We need a benchtop capillary DNA sequencer for public health and forensic labs. They buy by tender, in small lots, and keep an instrument for many years. Expect 400 a year. It's a premium product: data quality and uptime win the points, but price is still scored, so no money for show. The lab's own technician must be able to service it on site with ordinary hand tools.

It runs 16 capillaries at once, about 50 cm from sample to detector. They are standard glass ones, 0.36 mm outside with a 0.05 mm bore. It must reach every well of two standard 96-well plates (ANSI/SLAS footprint, 9 mm pitch) unattended, with 10 microlitres in a well, plus buffer, water and waste. Plates and liquids weigh up to 0.5 kg. Between runs it refills the capillaries with fresh polymer at 50 bar, and the operator must be able to see air bubbles. Runs use up to 20 kV, with the capillaries held anywhere from 25 to 65 °C in rooms up to 30 °C. The dye kits want 488 and 514.5 nm. Operators change the whole set of capillaries themselves, without tools.

It has to fit 850 mm of bench width, 650 mm of depth including anything at the back, and 900 mm of height, and weigh no more than 150 kg. Power is one 230 V, 16 A socket, 2,000 W at most. Hot air can go into the lab's 100 mm extract hose. Tenders ask for IEC 61010-1 and laser class 1 in normal use, so opening any user door must make the laser, the high voltage and the moving parts safe. A power cut mustn't let anything drop and damage the capillary tips or samples.

---

**What the brief fixes**

Sixteen tips at 9 mm pitch make a 2 by 8 grid, so a 96-well plate takes six dips and two plates take twelve. The hard loads are 50 bar on the polymer, 20 kV at the tips, and the heat of the light source. The tray's load is small, but a jammed drive can push much harder than the load does, so the drive's stall force sizes the stages.

**Optics behind, chemistry in front**

The optical bench is 412 mm wide and the user's bay 465 mm. Side by side they need 877 mm before any walls, which breaks the 850 mm limit. I put them one behind the other, with a 2 mm steel bulkhead between. Pump, valve and oven hang on its front, the laser and spectrograph stand on a shelf behind it, and the heavy supplies sit on the 6 mm base plate. The detection block passes through a window in the bulkhead.

**Move the samples, not the capillaries**

A head that carried the tips to the plates would drag sixteen glass capillaries and a 20 kV lead through about 146 mm. I fix the tips and move a tray in three axes. The farthest pair of rows needs 145.5 mm in y and the second plate 90 mm in x; the travels that way are 170 and 93 mm. Lowered by 42 mm, the plate stack's ears pass 11 mm under the electrodes.

Each axis has an 8 x 2 mm ball screw, two size 12 rails and a 0.42 N m stepper. The drivers are set to 0.31 A of the motor's 1.2 A, so torque is about 0.11 N m and thrust 0.11 x 2π x 0.9 / 0.002 = 311 N, in round figures 300 N. If that acts at the reservoirs, 207 mm in front of the z rails, it gives at most 62 N m against the 72 N m that the two long rail blocks bear.

A belt would be cheaper, but the lift and its load weigh about 15 N. On a 12 mm pulley that is 90 mN m, which an unpowered motor can't hold. On the screw it is 15 x 2 / 2π = 5 mN m, about a third of the detent torque I expect. There is no brake.

**Fifty bar from a small motor**

A 6 mm sapphire piston has 28.3 mm² of area, so 50 bar takes 141 N, and about 20 N more for two seals. The lead-screw motor is rated at 200 N. A 7 mm piston would need 212 N. The 12 mm stroke delivers 339 microlitres; sixteen capillaries about 610 mm long hold 19.

A sensor in the side of the pump block reads the pressure up to 100 bar. The motor's encoder reads how far the rotor lags, which is a measure of thrust, but by estimate only in steps of about 6 bar, and after each new seal it would have to be set against a gauge. If control fails, the 260 N stall force gives at most 260 / 28.3 = 9.2 MPa, or 92 bar, and the tube fittings bear 170.

The buffer valve is a pin on a soft acetal seat, shut by a solenoid through a lever. The seat is 2.5 mm across under a 3 mm stem, so 50 bar lifts the pin with only 2.2 mm² x 5 MPa = 11 N. Pump block and valve block are milled from clear acrylic, so bubbles show. The tube between them is natural ETFE, since an opaque one would hide them. It is 3.2 mm outside with a 0.75 mm bore, so 92 bar puts 10 MPa on its wall, and ETFE yields at about 25.

**Keeping 20 kV where it belongs**

All electrodes join one bronze plate in a polycarbonate header, under 11 mm of resin. The anode end stays near earth, through the supply's current monitor. The detection block is metal, close beside them; a 24 mm bevel on its lower corner raises the straight gap to the nearest bare electrode from 29 to 41 mm. Its screws would be its only earth, so a lead of its own joins it to the earth stud on the base plate. The oven's heat spreader is cut back for the same reason, and a plastic film covers its front.

**Heating and cooling the capillaries**

A resistance heater can't hold 25 °C in a 30 °C room, so a 120 W Peltier module drives a 3 mm aluminium spreader, and a relay reverses it. Four disc-spring stacks of 420 N press its 50 x 50 mm face with 4 x 420 / 2,500 = 0.67 MPa as the paste settles. Four pull-out combs lead the capillaries round the oven. Straight lines between the guide points add up to 51 cm from tip to detector. The window cell has its own small heater, on a phenolic insulator that keeps the block cool.

**One laser, two beams**

Two solid-state lasers would save about a kilowatt, but both would have to stay aligned on 0.05 mm bores. One argon tube gives both wavelengths on one axis. A splitter sends half the light into each end of the capillary row, because a single beam weakens as it crosses sixteen capillaries. Two lockable mirror mounts steer the beam, and a transmission spectrograph with a cooled camera reads the row.

The price is heat. If all 1,300 W of the laser supply left with the blower's rated 200 m³/h, the air would warm by about 19 K. It leaves through a flat box on the rear panel, which turns it up into a 100 mm duct. Behind a straight duct of 38 mm only 99 mm would be left, too little for the hose to bend.

**Sheet, blocks and a few moulds**

At 400 a year, most of the frame and covers is laser-cut, bent steel without tooling. Stage and optical parts are aluminium, mostly milled or laser-cut, black where stray light matters. Outer doors, apron, oven shells, tray and reservoirs are injection moulded: hinge pads, bosses, ribs and snap fingers come in one shot. Draft and even walls follow from that. These moulds are the largest tooling risk at this volume. Rails, screws, motors, laser, camera, supplies and fittings are bought.

**Leads that move**

The z leads cross the x stage in an upright rolling loop of 40 mm radius, in an aluminium trough. Most other looms run behind the bulkhead and the left cover. Three door switches in series hold in a relay that feeds the drives, shutter and high voltage.

**Building and servicing it**

The autosampler is built up on the welded base. The bulkhead is fitted out separately, with pump, valve and oven, leak-tested, then lowered in before the right frame closes the cabinet. Optics follow, then the capillary array with the tray lowered, then covers and doors. The valve seat screws out from below. The main pump seal is worse: the motor comes off first, because it covers the straight way to the block's screws.

**Check against the brief**

- 16 capillaries, about 50 cm: met, 51 cm.
- All wells of two plates, buffer, water and waste: met by travel, with four reservoirs at the front of the tray. The electrodes end 1.5 mm above the well floor; pickup from 10 microlitres is to be tested.
- 0.5 kg load: met; lift and load weigh 15 N together, and the drive pushes with about 300 N.
- 50 bar: met by calculation, 161 of 200 N. The suppliers must confirm the 200 N and the pressure that the check valve and port plugs bear.
- Visible bubbles: to be tested. Opening a door to look would stop the pump, so the left door has a window in front of it, of orange acrylic that stops both laser lines. It shows the pump's chamber straight on, the ports on the right of its block only slantwise from the left, and the valve block from above at about 40°. Whether bubbles show through it without a lamp at the pump is to be tested, and the tube is to be proved at 92 bar.
- 20 kV: missed so far, and to be tested. Nylon screws hold the tray, since steel heads would lie about 18 mm below the live buffer, with only plastic and air between. Each bears about 5 mm² x 30 MPa = 150 N across. The drives' 300 N at the reservoirs, 74 mm in front of the screws' middle, also twist the tray: each front screw takes 300 / 4 + 58 = 133 N sideways and 41 N lengthways, together 139 N. That is a thin margin on an assumed strength, and play in the holes can load one screw before the rest. M4 nylon screws, which bear about 8.8 mm² x 30 MPa = 264 N each, must replace these M3 ones and be tested at stall. But the tray's metal arm lies about 23 mm below the buffer, and the z screw and its nut's block come near the electrodes at a plate's last rows. Polycarbonate over the arm and an upright sheet of it between the plates and the z drive must shield them; their thickness and height have to be worked out and tested.
- 25 to 65 °C: to be tested. Whether the Peltier module can hold 25 °C when the laser has warmed the air round its heat sink has to be worked out first.
- 488 and 514.5 nm: met, as both are main lines of the argon tube.
- Capillary change without tools: met by a hand-turned lock, thumb screw, knob and push latches; to be tried with users.
- Size: met with the doors shut. It is 749 wide over the hinges, 513 + 110 = 623 deep from buttons to exhaust box, 810 high, and the hose rises from the top of the box. Open doors need more than the 850 mm: about 1.03 m at a right angle and 1.48 m folded right back. Will the labs leave that room free?
- Mass: not shown yet. I reckon with 130 kg of the 150 allowed, but the bought units' weights have to be added up from their data sheets, and the first instrument weighed.
- 2,000 W: laser supply, 24 V supply and blower are rated at 1,730 W together before conversion losses; to be measured.
- 100 mm hose: met; the exhaust box's back pressure is to be tested.
- IEC 61010-1 and laser class 1: missed so far, and to be tested. All door switches act on a single relay, and there is no emergency button. A two-channel safety relay with two switches per door must take over, so that one stuck contact leaves nothing live. It must also cut the laser's supply if the shutter sticks open. Its circuit, and the places of the second switches and the button, have to be worked out.
- Power cut: to be tested, since only detent torque and friction hold the tray.
- Service with hand tools: missed in part. Seals and boards need no more, and the pressure sensor saves the gauge that a new pump seal would call for, but a new laser must be aligned. May our own engineer align new lasers?
- Premium price level: not costed; parts, moulds and assembly have to be priced for 400 a year.
- Data quality, uptime and many years of use: not proven. Test runs must show the first two; the lives of laser tube, seals and acrylic blocks, and how long suppliers will deliver spares, have to be established.

The model that follows has neither the safety relay, with its second switches and emergency button, nor the polycarbonate shields against the 20 kV, nor the M4 tray screws. It isn't released until all three are in.

design.py (build123d, millimetres) builds the pieces and their assembly, and ends with product, the parts list, where each made piece names the folder of its shop programs. Its other words: bodies: what moves as one, the first standing still; joins: how the copies of a body hold; joints: a tree, each at 0 in the pose drawn; after: joints that move first; holds_by: the pair that keeps a setting, or hand, or load; flexible: thin and springy; stops: copies that meet at the end of a range; loops: pins that close a linkage; couples: gears, screws, belts and cables; followers: pushed along until they touch; springs: their two ends; cables: drawn only; order: each copy with the way it comes from, and how far; show: about six seconds of the product at work; comes_out: pulls right out; along: threaded on before the wire is fixed; in_place: wound, tied or threaded where it sits; yearly: how many are made in a year; spec: the ratings, loads, sizes and flows of such a product; aside: pushed off its place meanwhile; drives: what moves each axis; tools: tool points with their payload; unit: two parts of one bought reducer or screw; tolerances: datums, sizes and fits that matter, by piece. Part 1 of 7:

FILE: design.py
"""Benchtop 16-capillary DNA sequencer: cabinet, oven, optics, polymer pump and three-axis autosampler."""

import functools
import math

from build123d import *


# ---------------------------------------------------------------- cabinet (x from the middle, y from the front face)
HALF, DEPTH, HEIGHT = 370, 365, 810
SKIN, WALL_T, FRAME_T, BRACKET_T = 1.5, 2, 2.5, 3  # covers, inner walls, frame, brackets
SEAM = 0.3
CHEEK_X, CHEEK_R, RAIL_Z = 347, 12, 779
FOOT_H, TUBE, TUBE_WALL = 14, 40, 3
PLINTH_X, PLINTH_Y = 330, (-105, 330)
FOOT_X = 285
BASE_Z, FLOOR = 54, 60
FRONT_Y = -145
WEB_X = 320
BULKHEAD_Y = 100
BULKHEAD_BACK = BULKHEAD_Y + WALL_T
SHELF_Z = 322
COVER_SCREW_Z = (322, 759)
CHEEK_SCREW_X, COVER_SCREW_X = 357, 336
REAR_CHEEK_Z, REAR_PANEL_Z, REAR_TOP_Z = (120, 759), (120, 440, 759), 792
RAIL_SCREWS = [(-243, 790), (243, 790)]
CATCH_X, CATCH_Z = (-76, -6), 792
FRAME_FOOT = [(345, y) for y in (40, 183, 326)]
SHELF_SCREWS = [(160, 336), (330, 336)]
BULKHEAD_SCREWS = {-1: [(118, z) for z in (120, 380, 570, 760)], 1: [(118, z) for z in (380, 570, 760)]}
BEAM_SCREWS = [(18, 790), (34, 790)]
FACET_X, FACET = -197, 31
BAY_X = FACET_X + FACET
ACCESS_PLUGS = [(64, 317), (64, 445)]
COVER_TABS_Z = (380, 700)
RIGHT_WALL_X = 299
APRON_Z, APRON_X, APRON_Y, LEDGE_Z, SHELL = 265, 360, -135, 238, 4
APRON_SCREWS = [(-110, 222), (-30, 222)]
FRONT_FOOT = [(x, -130) for x in (-330, -40, 330)]
BUTTONS = [(-305, 160), (-205, 160)]  # power and lamp
STATUS_LAMPS = [(-260, z) for z in (142, 160, 178)]
TRAY_BUTTON, TRAY_BUTTON_SIZE, TRAY_BUTTON_WAY = (-42, 251), (36, 14), (-52, 251)
DECK_Z = 266
DECK_SCREWS = [(-178, 247), (-60, 247)]
WELL_X, WELL_TOP = (-36, 297), 316
WELL_FEET = {-1: [(-50, 20), (-50, 80)], 1: [(310, 20), (310, 310)]}
LINER_Z, LINER_STEP, OPENING_X, OPENING_Y = 195, 3, (42, 223), -2
LINER_SCREWS = {-1: [(17, 182), (250, 180)], 1: [(17, 182), (68, 180)]}
LAMP_Z, LAMP_SCREWS = 256, [(115, 270), (180, 270)]

# ---------------------------------------------------------------- outer doors, drawn shut
HINGE_X, HINGE_Y, HINGE_Z = 371.5, -2, (436, 717)
HINGE_SCREW_X, HINGE_SCREW_PITCH, PLATE_SCREW_X, PLATE_SCREW_PITCH = 361, 48, 356, 73
LEFT_OPEN, RIGHT_OPEN = 120, 130
DOOR_SPLIT, DOOR_BACK, DOOR_BOTTOM, PAD_Y, HINGE_PLATE_T = -41, -3, 240, -11.5, 4
DOOR_FACE = [(-36, HEIGHT), (-48, 376), (-142, 302), (-143, DOOR_BOTTOM)]
DOOR_RIB_Z, DOOR_BEAD_Z = 540, 254
FRAME_FRONT_NUTS = [(x, z) for x in (CHEEK_SCREW_X, COVER_SCREW_X) for z in COVER_SCREW_Z] + [(HINGE_SCREW_X, z + v * HINGE_SCREW_PITCH / 2) for z in HINGE_Z for v in (-1, 1)]
FRAME_REAR_NUTS = [(CHEEK_SCREW_X, z) for z in REAR_CHEEK_Z] + [(COVER_SCREW_X, z) for z in (*REAR_PANEL_Z, REAR_TOP_Z)]
DOOR_PIN = (346.5, 576)
WINDOW, WINDOW_SIZE, PANE_SIZE, RIM_SIZE = (170, 393), (236, 28), (272, 49), (282, 66)
PANE, WINDOW_RIM = (WINDOW[0], 397.5), (WINDOW[0], 395)
PANE_Y, PANE_T, RIM_Y, RIM_T = -37, 3, -30, 2.6
WINDOW_SCREWS = [(WINDOW[0] + u * 131, 384) for u in (-1, 1)]
PUMP_WINDOW, PUMP_WINDOW_SIZE = (90, 432), (68, 84)  # in the left door, which is drawn as a right-hand one

# ---------------------------------------------------------------- autosampler
WELL_PITCH, TIP_X, TIP_Y, TIP_Z = 9, 124, 56.5, 281
TIPS = [(TIP_X + (i - 3.5) * WELL_PITCH, TIP_Y + j * WELL_PITCH) for j in (-0.5, 0.5) for i in range(8)]
CAPILLARY_D, BUNDLE = 0.36, [(0.4 * (k % 4 - 1.5), 0.4 * (k // 4 - 1.5)) for k in range(len(TIPS))]
COLUMN_PITCH = 90
TRAY_X, TRAY_W, TRAY_Y, TRAY_Z, TRAY_TOP = TIP_X + COLUMN_PITCH / 2, 184, (41, 223), 250, 299
TRAY_FLOOR = TRAY_Z + 3
COLUMNS = (TIP_X, TIP_X + COLUMN_PITCH)
RESERVOIR_Y, RESERVOIR_Z, RESERVOIR_H = (TIP_Y, TIP_Y + 20), 272, 28
RESERVOIR_L, RESERVOIR_W = 72, 19.8
BARB_Z, FINGER_W, RESERVOIR_FINGER, PLATE_FINGER = RESERVOIR_Z + 1.4, 7, 36.9, 55  # the fingers that hold the load down
GRIP_Y, GRIP_Z = (48, 85), 280  # the tray's long walls dip here, so that a reservoir can be pinched by its ends
PLATE_W, PLATE_L, PLATE_H, SKIRT_T = 85.48, 127.76, 14.35, 1.3  # ANSI/SLAS 1 and 2 microplate, standing on its full skirt
PLATE_Y, WELL_DEPTH, MAT_T = 157, PLATE_H - 1, 1.5
PLATE_TOP = TIP_Z - 1.5 + WELL_DEPTH  # the electrodes end 1.5 above the floor of a well, in which 10 microlitres stand 3 high
PLATE_FOOT = PLATE_TOP - PLATE_H
KEEL, PLATE_KEY_X, CORNER_CUT = (2.6, 3), 25, 5  # they locate a reservoir, and let a plate in one way only
TRAY_SCREWS = [(TRAY_X + u * 45, y) for u in (-1, 1) for y in (66.5, 195)]
TRAVEL_X, TRAVEL_Y, TRAVEL_Z = (-93, 3), (-170, 2), (-42, 3)  # the last 2 or 3 of each are for teaching the tips' place
LEAD, SCREW_H, RAIL_H, STAGE_T = 2, 34, 13, 8  # 8 x 2 ball screws, size 12 rails
NEMA, NEMA_PITCH, NEMA_PILOT = 42.3, 31, 22  # NEMA 17 face
NEMA_HOLES = [(u * NEMA_PITCH / 2, v * NEMA_PITCH / 2) for u in (-1, 1) for v in (-1, 1)]
BEARING_SEAT, SLIDING_SEAT, SEAT_MOUTH = 14.99, 15.02, 16
BEARING_W, PILLAR_L = 5, 22  # the fixed pair lies in the two ends of the drive block's pillar
SPACER_L, SPACER_BORE = PILLAR_L - 2 * BEARING_W, 6.1
BUFFER_D, BUFFER_T, BUFFER_H, OVERRUN = 8, 3, RAIL_H + 4, 0.5  # x and y meet their rubber buffers so far past their ranges
DRIVE_L, DRIVE_HOLES = 65, [(x, y) for x in (-48, -8) for y in (-17.5, 17.5)]
END_HOLES, NUT_FEET = [(5, -16), (5, 16)], [(7, -18), (7, 18)]
NUT_HOLES = [(10.5 * math.cos(math.radians(a)), 10.5 * math.sin(math.radians(a))) for a in (30, 150, 210, 330)]
BLOCK_HOLES = [(u, v) for u in (-7.5, 7.5) for v in (-10, 10)]  # along and across the rail
LONG_BLOCK_HOLES = [(u, v) for u in (-10, 10) for v in (-10, 10)]
BLOCK_THREAD, CARRIAGE_WASHER_T = 3.5, 0.8  # depth of a size 12 block's M3 holes, and the DIN 127 washer under each screw of the x carriage
RAIL_PITCH, RAIL_DATUM, DATUM_H = 25, 7.5, 2.5  # the first rail of each pair is pushed against two dowels
STAGE_Z = FLOOR + 10
STAGE_SCREWS, STAGE_DOWELS = [(x, y) for x in (80, 228) for y in (70, 350)], [(100, 70), (180, 350)]
Y_RAIL_X, Y_RAIL_MID, Y_RAIL_L, Y_BLOCKS = (55, 205), 232, 260, (299.5, 340)
Y_SCREW_X, Y_SHOULDER, Y_THREAD, Y_NUT, Y_HOME = 266, 105, 220, 191, (130, 350)
Y_STOPS = (Y_SHOULDER + BUFFER_T - TRAVEL_Y[0] + OVERRUN, Y_SHOULDER + Y_THREAD - BUFFER_T - TRAVEL_Y[1] - OVERRUN)  # the y carriage's faces that meet the buffers
STAGE_BACK = 357.5  # of all that y carries: it clears the rear panel even with the buffer crushed flat
Y_PLATE_Z = STAGE_Z + RAIL_H
X_FACE = Y_PLATE_Z + STAGE_T
X_RAIL_Y, X_RAIL_MID, X_RAIL_L = (303, 344), 131, 175
X_SCREW_Y, X_SHOULDER, X_THREAD, X_NUT = sum(X_RAIL_Y) / 2, 41, 180, 128
X_HOME = (206, X_SCREW_Y)
X_STOPS = (X_SHOULDER + BUFFER_T - TRAVEL_X[0] + OVERRUN, X_SHOULDER + X_THREAD - BUFFER_T - TRAVEL_X[1] - OVERRUN)  # the x carriage's ends
X_PLATE_Z = X_FACE + RAIL_H
POSTS, POST_H = [(x, y) for x in (-17, 235) for y in (289, 352)], 75
COLUMN_X, COLUMN_W, Z_FACE, COLUMN_T = 176, 76, 271, 10
COLUMN_BACK = Z_FACE + COLUMN_T
X_BLOCKS = (COLUMN_X - 19, COLUMN_X + 19)  # two on each rail: 300 N sideways at the reservoirs load each with 1.1 kN of its 3.9
COLUMN_SCREWS = [(COLUMN_X + u * 30, z) for u in (-1, 1) for z in (128, 172)]
Z_RAIL_X, Z_RAIL_MID, Z_RAIL_L, Z_BLOCK = (COLUMN_X - 25, COLUMN_X + 25), 249, 100, 271
Z_SHOULDER, Z_THREAD, Z_NUT, Z_HOME = 198, 80, 62, (COLUMN_X, 284)  # the short z screw needs no far bearing, and so ends below the electrodes
Z_STOP = 103  # from the screw's shoulder to the block that carries the upper buffer
Y_DATUMS = [(Y_RAIL_X[0] - RAIL_DATUM, Y_RAIL_MID + v * 100) for v in (-1, 1)]
X_DATUMS = [(X_RAIL_MID + u * 50, X_RAIL_Y[0] - RAIL_DATUM) for u in (-1, 1)]
Z_DATUMS = [(Z_RAIL_X[0] - RAIL_DATUM, Z_RAIL_MID + v * 25) for v in (-1, 1)]
LIFT_Y = Z_FACE - RAIL_H
ARM_T, LIFT_FOOT_T = 6, 10
ARM_Z, ARM_ROOT = TRAY_Z - ARM_T, LIFT_Y - STAGE_T
COVER_Z = X_FACE + POST_H + SKIN  # the top of the stage cover
CLIP_REACH, CLIP_AXIS, CLIP_T, CLIP_POST = 13, 6.2, 2.4, 20  # of a P-clip: from its cables to its screw and to its seat, and its thickness
LOOP_Y, LOOP_R = 307, 40  # the z axis's leads cross x in an upright rolling loop, bent to ten times the motor lead's diameter
LOOP_START, LOOP_MIDDLE = (160, 232), (-2, LOOP_Y)  # clips on the well's wall and under the stage cover
LOOP_RISE, LOOP_FOOT = (45, LOOP_Y), (68, LOOP_Y)  # the bushed hole in the cover, and the clip on it
LOOP_END, COLUMN_CLIP = (164, 254), (COLUMN_X, 205)  # clips on the column's back: the first stands on a post, over the trough
TROUGH_X, TROUGH_W, TROUGH_T = (80, 220), 20, 2
TROUGH_SCREWS = [(TROUGH_X[0] + 15, LOOP_Y), (TROUGH_X[1] - 15, LOOP_Y)]
ARM_SCREWS = [(COLUMN_X + u * 34, ARM_ROOT - y) for u in (-1, 1) for y in (6, 18)]
ARM_DOWELS = [(COLUMN_X + u * 23, ARM_ROOT - 12) for u in (-1, 1)]

# ---------------------------------------------------------------- oven, drawn with its door shut
OVEN_Y, SPREADER_Y, CAVITY_Y, OVEN_WALL, FILM_T = 40, 66, 69.5, 3, 0.5
OVEN_OUTLINE = [(20, 343, 7), (268, 343, 5), (268, 757, 5), (190, 757, 200), (138, 749, 200), (20, 749, 7)]
OVEN_SCREWS = [(29, 352), (259, 361), (259, 748), (29, 740)]
CAVITY = [(244, 371, 45), (244, 686, 25), (203, 728, 30), (120, 720, 40), (51, 720, 40), (51, 642, 20), (105, 556, 60), (105, 403, 30), (89, 371, 4)]
FAN_COVER = [(52, 623, 2), (105, 623, 16), (138, 680, 25), (136, 708, 22), (116, 720, 1), (116, 729, 3), (40, 729, 50), (40, 644, 30)]
FAN_COVER_SCREWS, FAN_COVER_POST, POST_BORE, POST_FLOOR = [(97, 724.5), (45, 666)], (104, 633), 7.5, 4
FAN_COVER_SLOTS = [(113, 700, 11, 5, -28), (61, 691, 11, 5, 52), (70, 644, 11, 5, -35), (62, 706, 5, 2, 45), (54, 646, 5, 2, -60), (74, 627, 5, 2, 0)]
PELTIER, PELTIER_SCREWS = (169, 632), [(x, z) for x in (134, 204) for z in (607, 657)]
SINK_Y, PELTIER_T = BULKHEAD_BACK + 0.8, 4
WASHER_T, DISC_STACK_H = 0.8, 2.55  # under each Peltier screw's head; the four stacks press the module with 0.67 MPa, and lose a tenth per 0.05 of settling
SINK_FAN_POSTS = [(PELTIER[0] + u * 52.5, PELTIER[1] + v * 52.5) for u in (-1, 1) for v in (-1, 1)]
COMBS = [(124, 461, -80), (160, 524, -17), (228, 481, 0), (186, 444, -45)]  # x, z, angle
SPARE_COMB_HOLES = [(161, 670), (230, 654), (154, 593), (229, 577), (160, 490), (185, 490)]
OVEN_SENSOR, BLOWER_GROMMET, PELTIER_WAY = (215, 490), (231, 432), (215, 560)
CUT_OUT = (PELTIER[0] + 33.5, PELTIER[1])  # beside the Peltier block, where the spreader is hottest
SINK_EARTH = (-20, 6)  # on the sink's upper end
TOOTH_T, TAG_T, LOCK_WASHER_T = 0.5, 0.8, 0.9  # under each earth screw or nut
SMALL_BLOWER, SMALL_BLOWER_EARS = (214, 404), [(-21, 21), (-14, -22)]
LARGE_BLOWER, LARGE_BLOWER_EARS = (89, 681), [(29, 21), (-4, -36)]
KEYHOLE, STRIKE_SCREWS, OVEN_PIN = (49, 567), [(27.5, 554), (27.5, 580)], (32, 614)
HEADER_X, HEADER_Z, LATCHES = (88, 160), (347, 371), [(72, 354.5), (171, 354.5)]
HEADER_NOSE_Y, HEADER_NOSE_Z = (47, 66), 338  # the electrodes leave the header 45 along any surface from the detection block
COMMON_Z, COMMON_T, POTTED_Z, HEADER_POCKET = 359, 0.5, 370.5, (68, 19)  # all live metal lies under 11 of resin
HV_CONTACT, SPIGOT_D, SPIGOT_Y, SOCKET_L = (TIP_X, COMMON_Z + COMMON_T / 2), 8, 86, 40
SPREADER_NOTCH = (180, 386)  # keeps the earthed spreader 45 along any surface from live metal
OVEN_HINGE, OVEN_OPEN, OVEN_DOOR_Z = (268, 31.5), 100, (339, 757)
OVEN_DOOR_Y, RECESS_Y, OVEN_DOOR_SEAM = 38, 22.5, 16
OVEN_DOOR = [(15, OVEN_DOOR_Z[0], 5), (274.5, OVEN_DOOR_Z[0], 1), (274.5, OVEN_DOOR_Z[1], 1), (190, OVEN_DOOR_Z[1], 200), (138, 749, 200), (15, 749, 5)]
OVEN_DOOR_RECESS = [(18, 342, 2), (184, 342, 2), (184, 364, 3), (89, 364, 3), (89, 548, 30), (58, 598, 8), (18, 598, 2)]
LOCK_NOTCH, LOCK_NOTCH_Y = (552, 597), 29  # in the free edge, beside the lock
DOOR_PAD = [(20, 472), (137, 472), (145, 458), (260, 458), (260, 760), (20, 760)]  # the part of the panel that it covers
OVEN_DOOR_SCREWS = [(28, 736), (255, 740), (255, 353)]
GASKET = [(92, 366, 2), (254, 366, 52), (254, 691, 32), (207, 738, 36), (120, 734, 60), (34, 734, 55), (34, 640, 30), (94, 552, 60)]
HINGE_WASHER_T = 0.9
BRACKET_Z = (OVEN_DOOR_Z[0] - 1, OVEN_DOOR_Z[1] + 3)  # 2.2 of end play: the moulded door scatters by 0.8, and grows by 0.8 when warm
BRACKET_SCREWS = [[(x, z) for x in (268, 282)] for z in (BRACKET_Z[0] - 15, BRACKET_Z[1] + 15)]

# ---------------------------------------------------------------- optics
ROW_X, ROW_Y, ROW_Z, BEAM_OFFSET, FOCUS = 54, 52, 453, 67, 53
BEAM_Z = (ROW_Z - BEAM_OFFSET, ROW_Z + BEAM_OFFSET)
DETECTOR_X, DETECTOR_Y, DETECTOR_Z = (21, 86), (31.5, 110), (366, 545)
DETECTOR_COVER_Z = [(366, 416), (482, 545)]
DETECTOR_COVER_SCREWS = [[(x, z) for x in (26, 81)] for z in (402, 512)]
DETECTOR_SCREWS, DETECTOR_DOWELS = [(34, 372), (74, 400), (34, 491), (74, 491)], [(30, 405), (78, 505)]
DETECTOR_BEVEL = 24
DETECTOR_EARTH, DETECTOR_WAY = (86, 412), (5, 430)  # the earth tag on the block's left side, and its lead's hole in the bulkhead
CELL_HINGE, CELL_SCREW = (28, 432), (ROW_X, 472)
HOLDER_REACH, HOLDER_PITCH = ROW_X - DETECTOR_X[0], 26
CELL_FACE, CELL_SEAT, CELL_INSULATOR_T = ROW_Y + 3, ROW_Y + 11, 3  # the heated holder's reference face and its back
CELL_HOLDER, CELL_HOLDER_SCREWS = (42, 30), [(ROW_X + u * 17.5, ROW_Z - u * 10.5) for u in (-1, 1)]
CELL_HEATER, CELL_WAY = (ROW_Y + 7, ROW_Z + 11), (ROW_X + 25.5, ROW_Z + 10)
MOUNT_PITCH, MIRROR_SETBACK = 28, 1  # of the kinematic mirror mounts
BENCH_Z = SHELF_Z + 15
BENCH_SCREWS = [(x, y) for x in (-280, 90) for y in (143, 302)]
BENCH_LEG = (-80, 143)  # under the bench's centre of weight, at the shelf's free edge
TOWER_Y, SPLITTER_Y, LASER_Y = (DETECTOR_Y[1], 146), 126, 220
TOWER_SCREWS, STEERING_SCREWS = [(x, 128) for x in (36, 72)], [(ROW_X + u * 10, LASER_Y + u * 10) for u in (-1, 1)]
LASER_X, LASER_H = (-305, -5), 130
LASER_SCREWS = [(x, LASER_Y + v * 64) for x in (-255, -55) for v in (-1, 1)]
SHUTTER_SCREWS = [(6, LASER_Y - 24), (6, LASER_Y + 24)]
BLOWER_X, EXHAUST_Z, BLOWER_MOUNT_H, GASKET_T = -190, 540, 10, 6
BLOWER_Z = BENCH_Z + LASER_H + BLOWER_MOUNT_H
BLOWER_SCREWS = [(BLOWER_X + u * 72, LASER_Y + v * 45) for u in (-1, 1) for v in (-1, 1)]
EXHAUST_SCREWS = [(BLOWER_X + u * 65, EXHAUST_Z + v * 40) for u in (-1, 1) for v in (-1, 1)]
ELBOW_W, ELBOW_DEPTH, ELBOW_Z = 108, 110, (EXHAUST_Z - 52, EXHAUST_Z + 52)  # the box that turns the hot air up into the hose
EXHAUST_D, GRILLE_SLOT, GRILLE_WEB = 92, 6, 2  # the rear panel is slotted over the outlet, so that no finger reaches the wheel
BARREL_L, BARREL_HOLES = 104, [(u * 21, v * 21) for u in (-1, 1) for v in (-1, 1)]
GRATING_Z, GRATING_FLAT = 18, 17
LENS_Z, LENS_D, LENS_L = 54, 40, 46  # the imaging lens, in the middle of its focusing travel
FOCUS_Z, FOCUS_SLOT, FOCUS_SLANT = LENS_Z + LENS_L / 2, (24, 3.5), 11  # its screw, swung along this slanted slot, moves it by 1.8 either way and then locks it
GUIDE_SCREWS = [(2, 462), (15, 478)]

# ---------------------------------------------------------------- polymer pump and buffer valve
PUMP_X, PUMP_STROKE = -68, 12
PISTON_D = 6  # the controller holds the fill's pressure by the sensor in the pump block
PUMP_BLOCK_Z, PUMP_MOTOR_Z, PORT_X = (412, 476), 548, -30
PUMP_SCREWS = [(PUMP_X + u * 16, z) for u in (-1, 1) for z in (497, 531)]
PUMP_SENSOR = (PUMP_X, 528)
PUMP_COVER_X, PUMP_COVER_W, PUMP_COVER_Y, PUMP_COVER_Z = -75, 90, 20, (466, 596)
PUMP_COVER_SCREWS = [(PUMP_COVER_X - 56, 586), (PUMP_COVER_X + 56, 586), (PUMP_COVER_X - 56, 475), (PUMP_COVER_X + 56, 490)]
KEYHOLE_DROP = 8
LINK_PORT, LINK_SLANT = (-42, 428), 35
PRESSURE_PORT, PRESSURE_WAY = (ROW_Y, 447), (-124, 447)  # the pressure sensor's port in the block's left side, and its lead's hole in the bulkhead
PORT_SEAT = 9.5
PORT = ((6, PORT_SEAT - 2), (5, PORT_SEAT))  # M6 flat-bottom port for flangeless fittings
FERRULE_SEAT, KNOB_NOSE, FERRULE_ANGLE, ARRAY_HEAD, ARRAY_BORE = 9, 6.5, 30, (-10, 18), 2.2  # the array port
VALVE, VALVE_LIFT, VALVE_SEAT_Z, GLAND_Z = (-85, 64), 1.5, 305, 317.5
ANODE, JAR_VENT, JAR_SEAL_Z, JAR_GROOVE = (-93, 67), (-91, 57), 303, (24.6, 2.6)
JAR_H, JAR_SPIGOT_Z, DIP_Z = 39, 300, 292.5  # 17 ml stand 6 over the tips; lowered to the drip tray's floor, the jar passes under them
SEAT_BORE, PIN_D, PIN_POINT = 2.5, 3, 0.7  # the seat is nearly as wide as the stem, so that the pressure lifts the pin by only 2.2 mm2
VALVE_CHAMBER = (3.8, 5.5)  # round the pin, over the seat
LOWER_BLOCK_Y, LOWER_BLOCK_Z, LOWER_PORT = 48, (306, 326), (-70.5, 321.5)
MOUNT_Y, LOWER_BLOCK_SCREWS, MOUNT_SCREWS = 84, [(-108, 312), (-62, 312)], [(-112, 324), (-58, 324)]
LEVER_PIVOT, SOLENOID_AXIS, SOLENOID_EYE = (88, 334.5), 16.8, 40.5
LEVER_ARM = LEVER_PIVOT[0] - VALVE[1] + 1.2  # to the edge of the adjuster's flat point
PIN_TOP, PIN_HEAD = LEVER_PIVOT[1] - 3.5, 2
POLE_GAP = 0.8  # the adjuster is set so that the pin meets its seat with so much left at the plunger; play and bending take 0.35 of it
LEVER_STOP, ANODE_TOP, ANODE_WAY = (LEVER_PIVOT[0] + 7, LEVER_PIVOT[1] - 3.75), 329, (-100, 339.5)
SOLENOID_Y, SOLENOID_Z = BULKHEAD_BACK + SOLENOID_AXIS, LEVER_PIVOT[1] + SOLENOID_EYE
SOLENOID_STUDS = [(VALVE[0] + u * 24, SOLENOID_Z) for u in (-1, 1)]
VALVE_STROKE = round(VALVE_LIFT * (SOLENOID_Y - LEVER_PIVOT[0]) / LEVER_ARM, 2)
CLIP, CLIP_Z, CLIP_SCREWS = (-143, 66), (293, 303), [(-152, 305), (-134, 305)]
LARGE_DRIP, LARGE_DRIP_SIZE = (-101, 47), (124, 90, 24)
SMALL_DRIP, SMALL_DRIP_SIZE, SMALL_DRIP_Z = (-14, 59), (56, 50, 16), 366
DRIP_SCREWS = [(-24, 352), (-4, 352)]

# ---------------------------------------------------------------- electrics
BOARD_W, BOARD_H, BOARD_T, BOARD_X, BOARD_GAP = 130, 140, 1.6, -245, 8
BOARD_Z = {"driver": 365, "power": 525, "controller": 685}
BOARD_HOLES = [(u * (BOARD_W / 2 - 5), v * (BOARD_H / 2 - 5)) for u in (-1, 1) for v in (-1, 1)]
BOARD_Y = BULKHEAD_Y - BOARD_GAP
SOCKET_ROW = 48
SOCKETS = {  # along the upper and the lower row of each board
    "driver": ({"drives": -48, "steps": 0}, {"y motor": -45, "x motor": -15, "z motor": 15, "pump motor": 45}),
    "power": ({"control": -35, "interlock": -8, "heater": 2, "camera": 12, "rear fan": 22, "sink fan": 32, "large blower": 42, "small blower": 52},
              {"drives": -48, "supply": -32, "contactor": -16, "lamp": -4, "shutter": 8, "valve": 20, "high voltage": 32, "peltier": 48}),
    "controller": ({"ethernet": -46, "oven sensor": -28, "cell sensor": -16, "pump sensor": -2, "encoder": 15, "trigger": 30, "voltage set": 46},
                   {"control": -35, "steps": 0, "pressure": 17, "homes": 30, "laser": 50}),
}
PANEL_SOCKET = (-55, 0)  # on the controller
CABLE_WAYS = [(PUMP_X, 570), BLOWER_GROMMET, OVEN_SENSOR, PELTIER_WAY, OVEN_PIN, LARGE_BLOWER]  # bushed holes in the bulkhead
LOOM_WAY, SHELF_WAY = (120, 22), (-170, 331)
LOOM_WAYS = [(BOARD_X, z) for z in (235, 274, BOARD_Z["power"] - 80, BOARD_Z["power"] + 80, 783)]
WIRE_WAYS, LAMP_WAY = [PUMP_SENSOR, ANODE_WAY, (306, 578), PRESSURE_WAY, DETECTOR_WAY], (205, LAMP_Z + 5)
TRANSFORMER, LASER_SUPPLY, LOW_SUPPLY, CONTACTOR, HV_SUPPLY = (-235, 185), (-195, 302), (-195, -62), (-115, 185), (235, 235)
TRANSFORMER_FEET = [(u * 55, v * 45) for u in (-1, 1) for v in (-1, 1)]
LASER_SUPPLY_FEET = [(u * 108, v * 35) for u in (-1, 1) for v in (-1, 1)]
LOW_SUPPLY_FEET = [(u * 106, v * 40) for u in (-1, 1) for v in (-1, 1)]
CONTACTOR_FEET = [(0, -38), (0, 38)]
HV_FEET = [(u * 45, v * 72) for u in (-1, 1) for v in (-1, 1)]
INLET, ETHERNET, REAR_FAN, EARTH_STUD, PANEL_EARTH = (-250, 272), (-60, 720), (169, 660), (-150, 130), (-185, 262)
FUSES, COMPUTER, COMPUTER_FEET = [(-235, 230), (-270, 230)], (-190, 705), [(u * 68, v * 35) for u in (-1, 1) for v in (-1, 1)]
SADDLES = [(x, 562) for x in (-110, -35, 100)] + [(x, 737) for x in (-110, -35, 130)]
INLET_SCREWS = [(INLET[0] + u * 42, INLET[1]) for u in (-1, 1)]
ETHERNET_SCREWS = [(ETHERNET[0] + u * 15, ETHERNET[1]) for u in (-1, 1)]
REAR_FAN_SCREWS = [(REAR_FAN[0] + u * 52.5, REAR_FAN[1] + v * 52.5) for u in (-1, 1) for v in (-1, 1)]

# ---------------------------------------------------------------- modelling features
CUT, KEEP = Mode.SUBTRACT, Mode.INTERSECT
WAY = {"+x": (1, 0, 0), "-x": (-1, 0, 0), "+y": (0, 1, 0), "-y": (0, -1, 0), "+z": (0, 0, 1), "-z": (0, 0, -1)}
CLEAR = {3: 3.4, 4: 4.5}
CLINCH = {3: 4.2, 4: 5.4}  # holes for self-clinching nuts
PRESS = 0.02  # a dowel's hole is reamed so much under size
PITCH = {3: 0.5, 4: 0.7, 6: 1, 8: 1, 10: 1, 12: 1, 16: 1}
DRAFT = 1


def point(axis, level, u, v):
    """A point at that level on an axis; u and v are its other two coordinates, in the order x, y, z."""
    return {"x": (level, u, v), "y": (u, level, v), "z": (u, v, level)}[axis[-1]]


def across(axis, level):
    return {"x": Plane.YZ.offset(level), "y": Plane.XZ.offset(-level), "z": Plane.XY.offset(level)}[axis]


def facing(way, level, places):
    """Places on a face that looks that way, each with its z out of the face."""
    return [Plane(point(way, level, *p), x_dir=(0, 1, 0) if way[1] == "x" else (1, 0, 0), z_dir=WAY[way]).location for p in places]


def moved(places, du, dv):
    return [(u + du, v + dv) for u, v in places]


def mirrored(places, side):
    return [(side * u, *rest) for u, *rest in places]


def outline(corners, grow=0):
    """A sketch through corners (u, v) or (u, v, radius), grown or shrunk all round."""
    spots = [Vector(c[0], c[1]) for c in corners]
    turn = math.copysign(1, sum(a.cross(b).Z for a, b in zip(spots, spots[1:] + spots[:1])))
    rounded = []
    for k, corner in enumerate(corners):
        before, after = (spots[k] - spots[k - 1]).normalized(), (spots[(k + 1) % len(spots)] - spots[k]).normalized()
        out = Vector(before.Y + after.Y, -before.X - after.X) * (turn / (1 + before.dot(after)))
        radius = corner[2] if len(corner) > 2 else 0
        rounded.append((spots[k] + out * grow, radius and max(radius + grow * turn * math.copysign(1, before.cross(after).Z), 0.8)))
    rounded = rounded[::int(turn)]
    with BuildSketch() as sketch:
        Polygon(*[(p.X, p.Y) for p, _ in rounded], align=None)
        for spot, radius in rounded:
            if radius:
                fillet(sketch.vertices().sort_by_distance(spot)[0], radius)
    return sketch.sketch


def oblong(u0, u1, v0, v1, radius=0):
    return [(u0, v0, radius), (u1, v0, radius), (u1, v1, radius), (u0, v1, radius)]


def centred(at, w, h, radius=0):
    return oblong(at[0] - w / 2, at[0] + w / 2, at[1] - h / 2, at[1] + h / 2, radius)


def prism(axis, start, end, corners, mode=Mode.ADD, draft=0, grow=0):
    """Extrudes an outline from start to end along an axis; with draft it narrows toward the end."""
    face = (across(axis, start) * outline(corners, grow)).face()
    way = Vector(WAY["+" + axis]) * math.copysign(1, end - start)
    extrude(face if face.normal_at().dot(way) > 0 else -face, abs(end - start), dir=way, taper=draft, mode=mode)


def block(x0, x1, y0, y1, z0, z1, mode=Mode.ADD):
    with Locations(((x0 + x1) / 2, (y0 + y1) / 2, (z0 + z1) / 2)):
        Box(abs(x1 - x0), abs(y1 - y0), abs(z1 - z0), mode=mode)


def rounds(axis, start, end, places, d, mode=Mode.ADD, draft=0):
    """Bosses or plain holes from start to end along an axis; with draft they narrow toward the end."""
    length, low = abs(end - start), (Align.CENTER, Align.CENTER, Align.MIN)
    with Locations(*facing(("+" if end > start else "-") + axis, start, places)):
        if draft:
            Cone(d / 2, d / 2 - length * math.tan(math.radians(draft)), length, align=low, mode=mode)
        else:
            Cylinder(d / 2, length, align=low, mode=mode)


def revolved(profile):
    """A round solid about z from its half section (radius, z)."""
    with BuildPart(mode=Mode.PRIVATE) as solid:
        with Locations((0, 0, 0)):
            revolve((Plane.XZ * outline(profile)).face(), Axis.Z)
    return solid.part


def drilled(places, *steps, sink=0, tip=True):
    """Holes at places, each a row of (diameter, depth) from the mouth down, ending in the drill's point."""
    profile, depth = [(0, 0)], 0
    if sink:
        profile.append((sink / 2, 0))
        depth = (sink - steps[0][0]) / 2
    for d, deep in steps:
        profile += [(d / 2, -depth), (d / 2, -deep)]
        depth = deep
    tool = revolved(profile + [(0, -depth - 0.3 * steps[-1][0] * tip)])
    with Locations(*places):
        add(tool, mode=CUT)


def tapped(places, m, depth):
    """Blind threads, drilled three pitches deeper."""
    drilled(places, (m, depth), (m - PITCH[m], depth + 3 * PITCH[m]))


def folded(axis, start, end, line, t, radius=None, mode=Mode.ADD):
    """A strip of sheet from start to end along an axis; line is one face of its section, the metal lies to its left."""
    spots = [Vector(p) for p in line]
    ways = [(b - a).normalized() for a, b in zip(spots, spots[1:])]
    near, far = [], []
    for k, spot in enumerate(spots):
        before, after = ways[max(k - 1, 0)], ways[min(k, len(ways) - 1)]
        other = spot + Vector(-before.Y - after.Y, before.X + after.X) * (t / (1 + before.dot(after)))
        bend, inner = before.cross(after).Z, radius or t
        near.append((spot.X, spot.Y, 0 if abs(bend) < 1e-6 else inner + t * (bend > 0)))
        far.append((other.X, other.Y, 0 if abs(bend) < 1e-6 else inner + t * (bend < 0)))
    prism(axis, start, end, near + far[::-1], mode)


def handed(part, side):
    """The right-hand piece as it is, or its mirror image for the left."""
    with BuildPart() as piece:
        add(part if side > 0 else part.mirror(Plane.YZ))
    return piece.part


def shaft(profile):
    with BuildPart() as piece:
        add(revolved(profile))
    return piece.part


def ring(bore, outside, length):
    return shaft([(bore / 2, 0), (outside / 2, 0), (outside / 2, length), (bore / 2, length)])


def row(middle, length):
    """Where a rail's screws lie."""
    count = int((length - 10) // RAIL_PITCH) + 1
    return [middle + (k - (count - 1) / 2) * RAIL_PITCH for k in range(count)]


def swung(at, angle):
    return Pos(*at, 0) * Rot(0, 0, angle) * Pos(-at[0], -at[1], 0)


LEFT_DOOR, RIGHT_DOOR = swung((-HINGE_X, HINGE_Y), -LEFT_OPEN), swung((HINGE_X, HINGE_Y), RIGHT_OPEN)
OVEN_SWING = swung(OVEN_HINGE, OVEN_OPEN)
Y_AXIS = Plane((Y_SCREW_X, Y_SHOULDER, STAGE_Z), x_dir=(0, 1, 0), z_dir=(0, 0, 1)).location
X_AXIS = Pos(X_SHOULDER, X_SCREW_Y, X_FACE)
Z_AXIS = Plane((COLUMN_X, Z_FACE, Z_SHOULDER), x_dir=(0, 0, 1), z_dir=(0, -1, 0)).location
ALONG, BACKWARD = Pos(0, 0, SCREW_H) * Rot(0, 90, 0) * Rot(0, 0, 90), Pos(0, 0, SCREW_H) * Rot(0, -90, 0) * Rot(0, 0, 90)
START_CLIP = Plane((WELL_X[0] - WALL_T, *LOOP_START), x_dir=(0, 0, 1), z_dir=(-1, 0, 0)).location
MIDDLE_CLIP = Plane((*LOOP_MIDDLE, COVER_Z - SKIN), x_dir=(0, 1, 0), z_dir=(0, 0, -1)).location
FOOT_CLIP = Plane((*LOOP_FOOT, COVER_Z), x_dir=(0, 1, 0), z_dir=(0, 0, 1)).location
END_CLIP = Plane(point("y", COLUMN_BACK + CLIP_POST, *LOOP_END), x_dir=(0, 0, -1), z_dir=(0, 1, 0)).location
MOTOR_CLIP = Plane(point("y", COLUMN_BACK, *COLUMN_CLIP), x_dir=(0, 0, -1), z_dir=(0, 1, 0)).location
TOWER_MOUNT = Plane((ROW_X, SPLITTER_Y, BEAM_Z[1]), x_dir=(1, 0, 0), z_dir=(0, 1, 1)).offset(-MIRROR_SETBACK).location
STEERING_MOUNT = Plane((ROW_X, LASER_Y, BEAM_Z[0]), x_dir=(0, 0, 1), z_dir=(1, 1, 0)).offset(-MIRROR_SETBACK).location
LINK_UPPER = Pos(LINK_PORT[0], ROW_Y, LINK_PORT[1]) * Rot(0, 180 - LINK_SLANT, 0)
LINK_LOWER = Pos(LOWER_PORT[0], VALVE[1], LOWER_PORT[1]) * Rot(0, 45, 0)


# ================================================================ frame
def plinth_tube(length):
    with BuildPart() as tube:
        prism("x", -length / 2 - TUBE / 2, length / 2 + TUBE / 2, centred((0, 0), TUBE, TUBE, 4))
        prism("x", -length, length, centred((0, 0), TUBE, TUBE, 4), CUT, grow=-TUBE_WALL)
        prism("z", -TUBE, TUBE, [(-length / 2 - TUBE, -TUBE), (length / 2 + TUBE, -TUBE), (length / 2 - TUBE, TUBE), (TUBE - length / 2, TUBE)], KEEP)
    return tube.part


def make_plinth_rail():
    with BuildPart() as rail:
        add(plinth_tube(2 * PLINTH_X))
        rounds("z", -TUBE / 2, 0, [(-FOOT_X, 0), (FOOT_X, 0)], 6, CUT)
    return rail.part


def make_plinth_side():
    return plinth_tube(PLINTH_Y[1] - PLINTH_Y[0])


def make_base_plate():
    edge = HALF - 2
    with BuildPart() as plate:
        prism("z", BASE_Z, FLOOR, [(-edge, FRONT_Y + 2, 10), (edge, FRONT_Y + 2, 10), (edge, DEPTH - 2, 3), (-edge, DEPTH - 2, 3)])
        units = moved(TRANSFORMER_FEET, *TRANSFORMER) + moved(LASER_SUPPLY_FEET, *LASER_SUPPLY) + moved(LOW_SUPPLY_FEET, *LOW_SUPPLY) + moved(CONTACTOR_FEET, *CONTACTOR)
        rounds("z", BASE_Z, FLOOR, FRAME_FOOT + mirrored(FRAME_FOOT, -1) + FRONT_FOOT + WELL_FEET[-1] + WELL_FEET[1] + STAGE_SCREWS + units + [EARTH_STUD], 4, CUT)
        rounds("z", BASE_Z, FLOOR, STAGE_DOWELS, 5 - PRESS, CUT)
        rounds("z", BASE_Z, FLOOR, [BENCH_LEG], CLEAR[4], CUT)
        prism("z", BASE_Z, FLOOR, oblong(-20, 280, -75, 10, 15), CUT)  # air inlet
    return plate.part


def side_frame(side):
    t, edge, front, back = FRAME_T, HALF - 2.5, SKIN, DEPTH - SKIN
    with BuildPart() as frame:
        folded("z", FLOOR + 8, HEIGHT - 10, [(edge, back), (WEB_X, back), (WEB_X, front), (edge, front)], t)
        folded("y", front + 8, back - 8, [(WEB_X, HEIGHT - SKIN), (WEB_X, FLOOR), (edge, FLOOR)], t)
        rounds("y", front, front + t, FRAME_FRONT_NUTS, CLINCH[4], CUT)
        rounds("y", front, front + t, [DOOR_PIN], 12, CUT)
        for z in HINGE_Z:
            block(353.5, HALF, 0, 5, z - 15, z + 15, CUT)
        rounds("y", back - t, back, FRAME_REAR_NUTS, CLINCH[4], CUT)
        rounds("z", FLOOR, FLOOR + t, FRAME_FOOT, CLEAR[4], CUT)
        rounds("x", WEB_X, WEB_X + t, SHELF_SCREWS + BULKHEAD_SCREWS[side] + BEAM_SCREWS, CLEAR[4], CUT)
        for window in (oblong(170, 320, 560, 740, 15), oblong(170, 320, 130, 280, 15), oblong(35, 75, 555, 600, 10)):
            prism("x", WEB_X, WEB_X + t, window, CUT)
    return handed(frame.part, side)


def make_left_frame():
    return side_frame(-1)


def make_right_frame():
    return side_frame(1)


def make_top_beam():
    t, top = FRAME_T, HEIGHT - SKIN
    with BuildPart() as beam:
        folded("x", 8 - WEB_X, WEB_X - 8, [(44, top), (SKIN, top), (SKIN, RAIL_Z + 1)], t)
        folded("y", 9, 44, [(WEB_X, RAIL_Z + 1), (WEB_X, top), (-WEB_X, top), (-WEB_X, RAIL_Z + 1)], t)
        rounds("y", SKIN, SKIN + t, RAIL_SCREWS + [(x, CATCH_Z) for x in CATCH_X], CLINCH[4], CUT)
        rounds("x", -WEB_X, WEB_X, BEAM_SCREWS, CLINCH[4], CUT)
    return beam.part


def make_shelf():
    t, under = FRAME_T, SHELF_Z - FRAME_T
    with BuildPart() as shelf:
        folded("y", 133, 352, [(-WEB_X, SHELF_Z + 24), (-WEB_X, under), (WEB_X, under), (WEB_X, SHELF_Z + 24)], t)
        folded("x", 8 - WEB_X, WEB_X - 8, [(300, under), (360, under), (360, SHELF_Z + 24)], t)
        rounds("x", -WEB_X, WEB_X, SHELF_SCREWS, CLINCH[4], CUT)
        rounds("z", under, SHELF_Z, BENCH_SCREWS + moved(HV_FEET, *HV_SUPPLY), CLINCH[4], CUT)
        rounds("z", under, SHELF_Z, [BENCH_LEG], CLEAR[4], CUT)
        prism("z", under, SHELF_Z, centred(SHELF_WAY, *LOOM_WAY, 8), CUT)
    return shelf.part


def make_bench_leg():
    length = SHELF_Z - FRAME_T - FLOOR
    with BuildPart() as leg:
        rounds("z", 0, length, [(0, 0)], 16)
        tapped(facing("+z", length, [(0, 0)]) + facing("-z", 0, [(0, 0)]), 4, 12)
    return leg.part


def make_bulkhead():
    t, y, back = WALL_T, BULKHEAD_Y, BULKHEAD_BACK
    with BuildPart() as wall:
        folded("z", FLOOR, HEIGHT - 4, [(-WEB_X, y + 30), (-WEB_X, y), (WEB_X, y), (WEB_X, y + 30)], t)
        block(WELL_X[0] - t - 0.5, HALF, y - 1, y + 31, 0, WELL_TOP, CUT)
        for side in (-1, 1):
            rounds("x", side * WEB_X, side * (WEB_X - t), BULKHEAD_SCREWS[side], CLINCH[4], CUT)
        rounds("y", y, back, OVEN_SCREWS + BRACKET_SCREWS[0] + BRACKET_SCREWS[1] + SINK_FAN_POSTS, CLINCH[4], CUT)
        rounds("y", y, back, PUMP_COVER_SCREWS + DECK_SCREWS + DRIP_SCREWS, CLINCH[3], CUT)
        rounds("y", y, back, PUMP_SCREWS + PELTIER_SCREWS + MOUNT_SCREWS + CLIP_SCREWS + GUIDE_SCREWS, CLEAR[4], CUT)
        rounds("y", y, back, SOLENOID_STUDS, 4, CUT)
        rounds("y", y, back, [p for z in BOARD_Z.values() for p in moved(BOARD_HOLES, BOARD_X, z)], 4.2, CUT)
        rounds("y", y, back, CABLE_WAYS, 14, CUT)
        rounds("y", y, back, [HV_CONTACT], 18, CUT)
        rounds("y", y, back, WIRE_WAYS, 7, CUT)
        windows = [oblong(DETECTOR_X[0] - 0.5, DETECTOR_X[1] + 0.5, DETECTOR_Z[0] - 0.5, DETECTOR_Z[1] + 0.5), centred(PELTIER, 56, 64, 2), centred((VALVE[0], LEVER_PIVOT[1]), 12, 14, 2)]
        windows += [centred(at, *LOOM_WAY, 8) for at in LOOM_WAYS] + [centred((BAY_X - SKIN / 2, z), 2, 21) for z in COVER_TABS_Z]
        for window in windows:
            prism("y", y, back, window, CUT)
    return wall.part


# ================================================================ covers
def countersunk(places):
    """Seats for the undercut countersunk M4 screws."""
    drilled(places, (5.6, 5), sink=7.6, tip=False)


def cheek(side):
    t, edge, crown = SKIN, CHEEK_X + SEAM / 2, HEIGHT - CHEEK_R - SKIN
    with BuildPart() as panel:
        folded("y", 2 * t, DEPTH - 2 * t, [(HALF, BASE_Z), (HALF, HEIGHT), (edge, HEIGHT)], t, CHEEK_R)
        folded("z", BASE_Z, crown - 2, [(edge, 0), (HALF, 0), (HALF, DEPTH), (edge, DEPTH)], t)
        block(edge - 1, HALF + 1, -1, 2 * t, 0, FLOOR + 1, CUT)
        for y in (0, DEPTH - t):
            prism("y", y, y + t, [(edge, crown - 3), (HALF - 2 * t, crown - 3), (HALF - 2 * t, HEIGHT, CHEEK_R - 1), (edge, HEIGHT)])
        block(334.5, edge + 1, 0, t, FLOOR + 1, 311.5)
        for z in HINGE_Z:
            block(edge - 1, HALF + 1, -1, 2 * t + 1.5, z - 31, z + 31, CUT)
        rounds("y", 0, t, [DOOR_PIN], 8, CUT)
        countersunk(facing("-y", 0, [(CHEEK_SCREW_X, z) for z in COVER_SCREW_Z]))
        rounds("y", DEPTH - t, DEPTH, [(CHEEK_SCREW_X, z) for z in REAR_CHEEK_Z], CLEAR[4], CUT)
    return handed(panel.part, side)


def make_left_cheek():
    return cheek(-1)


def make_right_cheek():
    return cheek(1)

def make_top_cover():
    edge = CHEEK_X - SEAM / 2
    with BuildPart() as cover:
        folded("x", -edge, edge, [(DEPTH, 784), (DEPTH, HEIGHT), (0, HEIGHT), (0, RAIL_Z)], SKIN)
        countersunk(facing("-y", 0, RAIL_SCREWS))
        rounds("y", 0, SKIN, [(x, CATCH_Z) for x in CATCH_X], CLEAR[4], CUT)
        rounds("y", DEPTH - SKIN, DEPTH, [(u * COVER_SCREW_X, REAR_TOP_Z) for u in (-1, 1)], CLEAR[4], CUT)
    return cover.part


def make_catch_plate():
    with BuildPart() as plate:
        prism("z", 0, 2, centred((0, 0), 30, 17, 1))
        countersunk([Pos(0, 0, 2)])
    return plate.part


def make_rear_panel():
    edge, y = CHEEK_X - SEAM / 2, DEPTH - SKIN
    with BuildPart() as panel:
        prism("y", y, DEPTH, oblong(-edge, edge, BASE_Z, 783.5, 2))
        rounds("y", y, DEPTH, [(u * COVER_SCREW_X, z) for u in (-1, 1) for z in REAR_PANEL_Z] + REAR_FAN_SCREWS, CLEAR[4], CUT)
        rounds("y", y, DEPTH, EXHAUST_SCREWS + INLET_SCREWS + ETHERNET_SCREWS, CLINCH[3], CUT)
        rounds("y", y, DEPTH, [PANEL_EARTH] + moved(COMPUTER_FEET, *COMPUTER), 4, CUT)
        rounds("y", y, DEPTH, FUSES, 12.7, CUT)
        prism("y", y, DEPTH, centred(INLET, 70, 36, 2), CUT)
        prism("y", y, DEPTH, centred(ETHERNET, 20, 18, 1), CUT)
        with BuildSketch(across("y", y)):
            with Locations((BLOWER_X, EXHAUST_Z)):
                with GridLocations(1, GRILLE_SLOT + GRILLE_WEB, 1, 11):
                    Rectangle(EXHAUST_D, GRILLE_SLOT)
                Circle(EXHAUST_D / 2, mode=KEEP)
                Rectangle(2 * GRILLE_WEB, EXHAUST_D, mode=CUT)
            with Locations(REAR_FAN):
                with GridLocations(46, 9, 2, 10):
                    SlotOverall(42, 5)
            with Locations((-195, 150), (-60, 420)):
                with GridLocations(50, 12, 4, 7):
                    SlotOverall(42, 5)
        extrude(amount=-SKIN, mode=CUT)
    return panel.part


def make_exhaust_box():
    """Stands on the rear panel, which closes its open side; floor and flange are welded on its ends."""
    t, x, w, back, (bottom, top) = SKIN, BLOWER_X, ELBOW_W / 2, DEPTH + ELBOW_DEPTH, ELBOW_Z
    with BuildPart() as box:
        folded("z", bottom + t, top - t, [(x + w + 20, DEPTH + t), (x + w, DEPTH + t), (x + w, back), (x - w, back), (x - w, DEPTH + t), (x - w - 20, DEPTH + t)], t)
        rounds("y", DEPTH, DEPTH + t, EXHAUST_SCREWS, CLEAR[3], CUT)
    return box.part


def elbow_end(z):
    """One of the exhaust box's two end plates."""
    x, w, back = BLOWER_X, ELBOW_W / 2, DEPTH + ELBOW_DEPTH
    prism("z", z, z + SKIN, [(x - w, DEPTH), (x + w, DEPTH), (x + w, back, 3), (x - w, back, 3)])


def make_exhaust_floor():
    with BuildPart() as plate:
        elbow_end(ELBOW_Z[0])
    return plate.part


def make_exhaust_flange():
    top = ELBOW_Z[1]
    with BuildPart() as flange:
        elbow_end(top - SKIN)
        rounds("z", top - SKIN, top, [(BLOWER_X, DEPTH + ELBOW_DEPTH / 2)], 97, CUT)
    return flange.part


def make_exhaust_duct():  # takes a 100 mm hose
    return ring(97, 100, 36.5)


def front_strip():
    """What the left and the right cover share on their outer edge, drawn for the right."""
    edge = CHEEK_X - SEAM / 2
    for z in HINGE_Z:
        block(edge - 1, 353, 0, SKIN, z - 30.5, z + 30.5)
    block(334, HALF, -1, 2, 0, 312, CUT)
    rounds("y", 0, SKIN, [DOOR_PIN], 8, CUT)
    countersunk(facing("-y", 0, [(COVER_SCREW_X, z) for z in COVER_SCREW_Z]))


def make_left_cover():
    bottom = DECK_Z + SKIN + SEAM
    with BuildPart() as cover:
        folded("z", bottom, RAIL_Z - 0.5, [(-BAY_X, BULKHEAD_Y - SEAM), (-BAY_X, FACET), (-FACET_X, 0), (CHEEK_X - SEAM / 2, 0)], SKIN)
        block(313, 334, 0, SKIN, APRON_Z + SEAM, bottom + 1)
        front_strip()
        for z in COVER_TABS_Z:
            block(-BAY_X, SKIN - BAY_X, BULKHEAD_Y - 1, BULKHEAD_Y + 5, z - 10, z + 10)
        rounds("x", -BAY_X, SKIN - BAY_X, ACCESS_PLUGS, 25, CUT)
    return handed(cover.part, -1)


def make_right_cover():
    with BuildPart() as cover:
        folded("z", DECK_Z + SEAM, RAIL_Z - 0.5, [(RIGHT_WALL_X, BULKHEAD_Y - SEAM), (RIGHT_WALL_X, 7), (RIGHT_WALL_X + 7, 0), (CHEEK_X - SEAM / 2, 0)], SKIN)
        front_strip()
    return cover.part


def make_front_cover():
    t, top = SKIN, LEDGE_Z - SHELL
    with BuildPart() as cover:
        folded("z", FLOOR + 5, top, [(-HALF, -SEAM), (-HALF, FRONT_Y), (HALF, FRONT_Y), (HALF, -SEAM)], t, CHEEK_R)
        folded("x", -340, 340, [(FRONT_Y, FLOOR + 10), (FRONT_Y, FLOOR), (FRONT_Y + 24, FLOOR)], t)
        rounds("z", FLOOR, FLOOR + t, FRONT_FOOT, CLEAR[4], CUT)
        rounds("x", -HALF, HALF, APRON_SCREWS, CLEAR[3], CUT)
        rounds("y", FRONT_Y, FRONT_Y + t, BUTTONS, 19, CUT)
        rounds("y", FRONT_Y, FRONT_Y + t, STATUS_LAMPS, 8, CUT)
    return cover.part


APRON_PLAN = [(-APRON_X, -SEAM), (-APRON_X, APRON_Y, 9), (APRON_X, APRON_Y, 9), (APRON_X, -SEAM)]
APRON_RIM = [(-HALF, -SEAM), (-HALF, FRONT_Y, CHEEK_R + SKIN), (HALF, FRONT_Y, CHEEK_R + SKIN), (HALF, -SEAM)]
APRON_LIP_Z, APRON_WELL_Z = 212, 178
WELL_FRONT = APRON_Y + 2.4  # the lowered tray stops 3 short of it on the y buffer


def open_at_back(plan):
    return [(x, 30 if y > -1 else y, *radius) for x, y, *radius in plan]


@functools.cache
def apron_room():
    """The hollow under the apron's deck and ledge."""
    with BuildPart() as room:
        prism("z", APRON_WELL_Z - 1, APRON_Z - SHELL, open_at_back(APRON_PLAN), draft=DRAFT, grow=1 - SHELL)
        prism("z", APRON_WELL_Z - 1, LEDGE_Z - SHELL, open_at_back(APRON_RIM), draft=0.5, grow=-5)
        prism("z", LEDGE_Z - SHELL - 1, APRON_Z - SHELL, oblong(WELL_X[0] + 1, WELL_X[1] - 1, WELL_FRONT - 0.2, 0), draft=0.5)
    return room.part


def make_apron():
    well = oblong(WELL_X[0] - 0.8, WELL_X[1] + 0.8, WELL_FRONT, 30, 2)
    with BuildPart() as apron:
        prism("z", LEDGE_Z - SHELL, APRON_Z, open_at_back(APRON_PLAN), draft=DRAFT, grow=0.5)
        fillet(apron.edges().group_by(Axis.Z)[-1], 1.5)
        prism("z", LEDGE_Z - SHELL, LEDGE_Z, open_at_back(APRON_RIM), draft=3)
        prism("z", LEDGE_Z - SHELL, APRON_LIP_Z, open_at_back(APRON_RIM), draft=0.5, grow=-SKIN)
        add(apron_room(), mode=CUT)
        for x in (WELL_X[0] - 2.8, WELL_X[1] + 2.8):  # the well's side walls
            prism("z", APRON_Z - 1, APRON_WELL_Z, centred((x - 0.2 * math.copysign(1, 100 - x), -51), 4.4, 163), draft=0.6)
        prism("z", APRON_Z + 1, APRON_Z - SHELL - 1, well, CUT, draft=0.5)
        prism("y", -SEAM, 40, [(-HALF - 5, 0), (HALF + 5, 0), (HALF + 5, 300), (-HALF - 5, 300)], CUT)
        for u in (-1, 1):  # pads for the inserts
            for y, _ in APRON_SCREWS:
                prism("z", LEDGE_Z - SHELL, APRON_LIP_Z, centred((u * (HALF - 4.6), y), 3.6, 10), draft=0.5)
            rounds("x", u * HALF, u * (HALF - 8), APRON_SCREWS, 4, CUT)
        rounds("y", APRON_Y - 1, APRON_Y + 6, [TRAY_BUTTON_WAY], 6, CUT)
    return apron.part
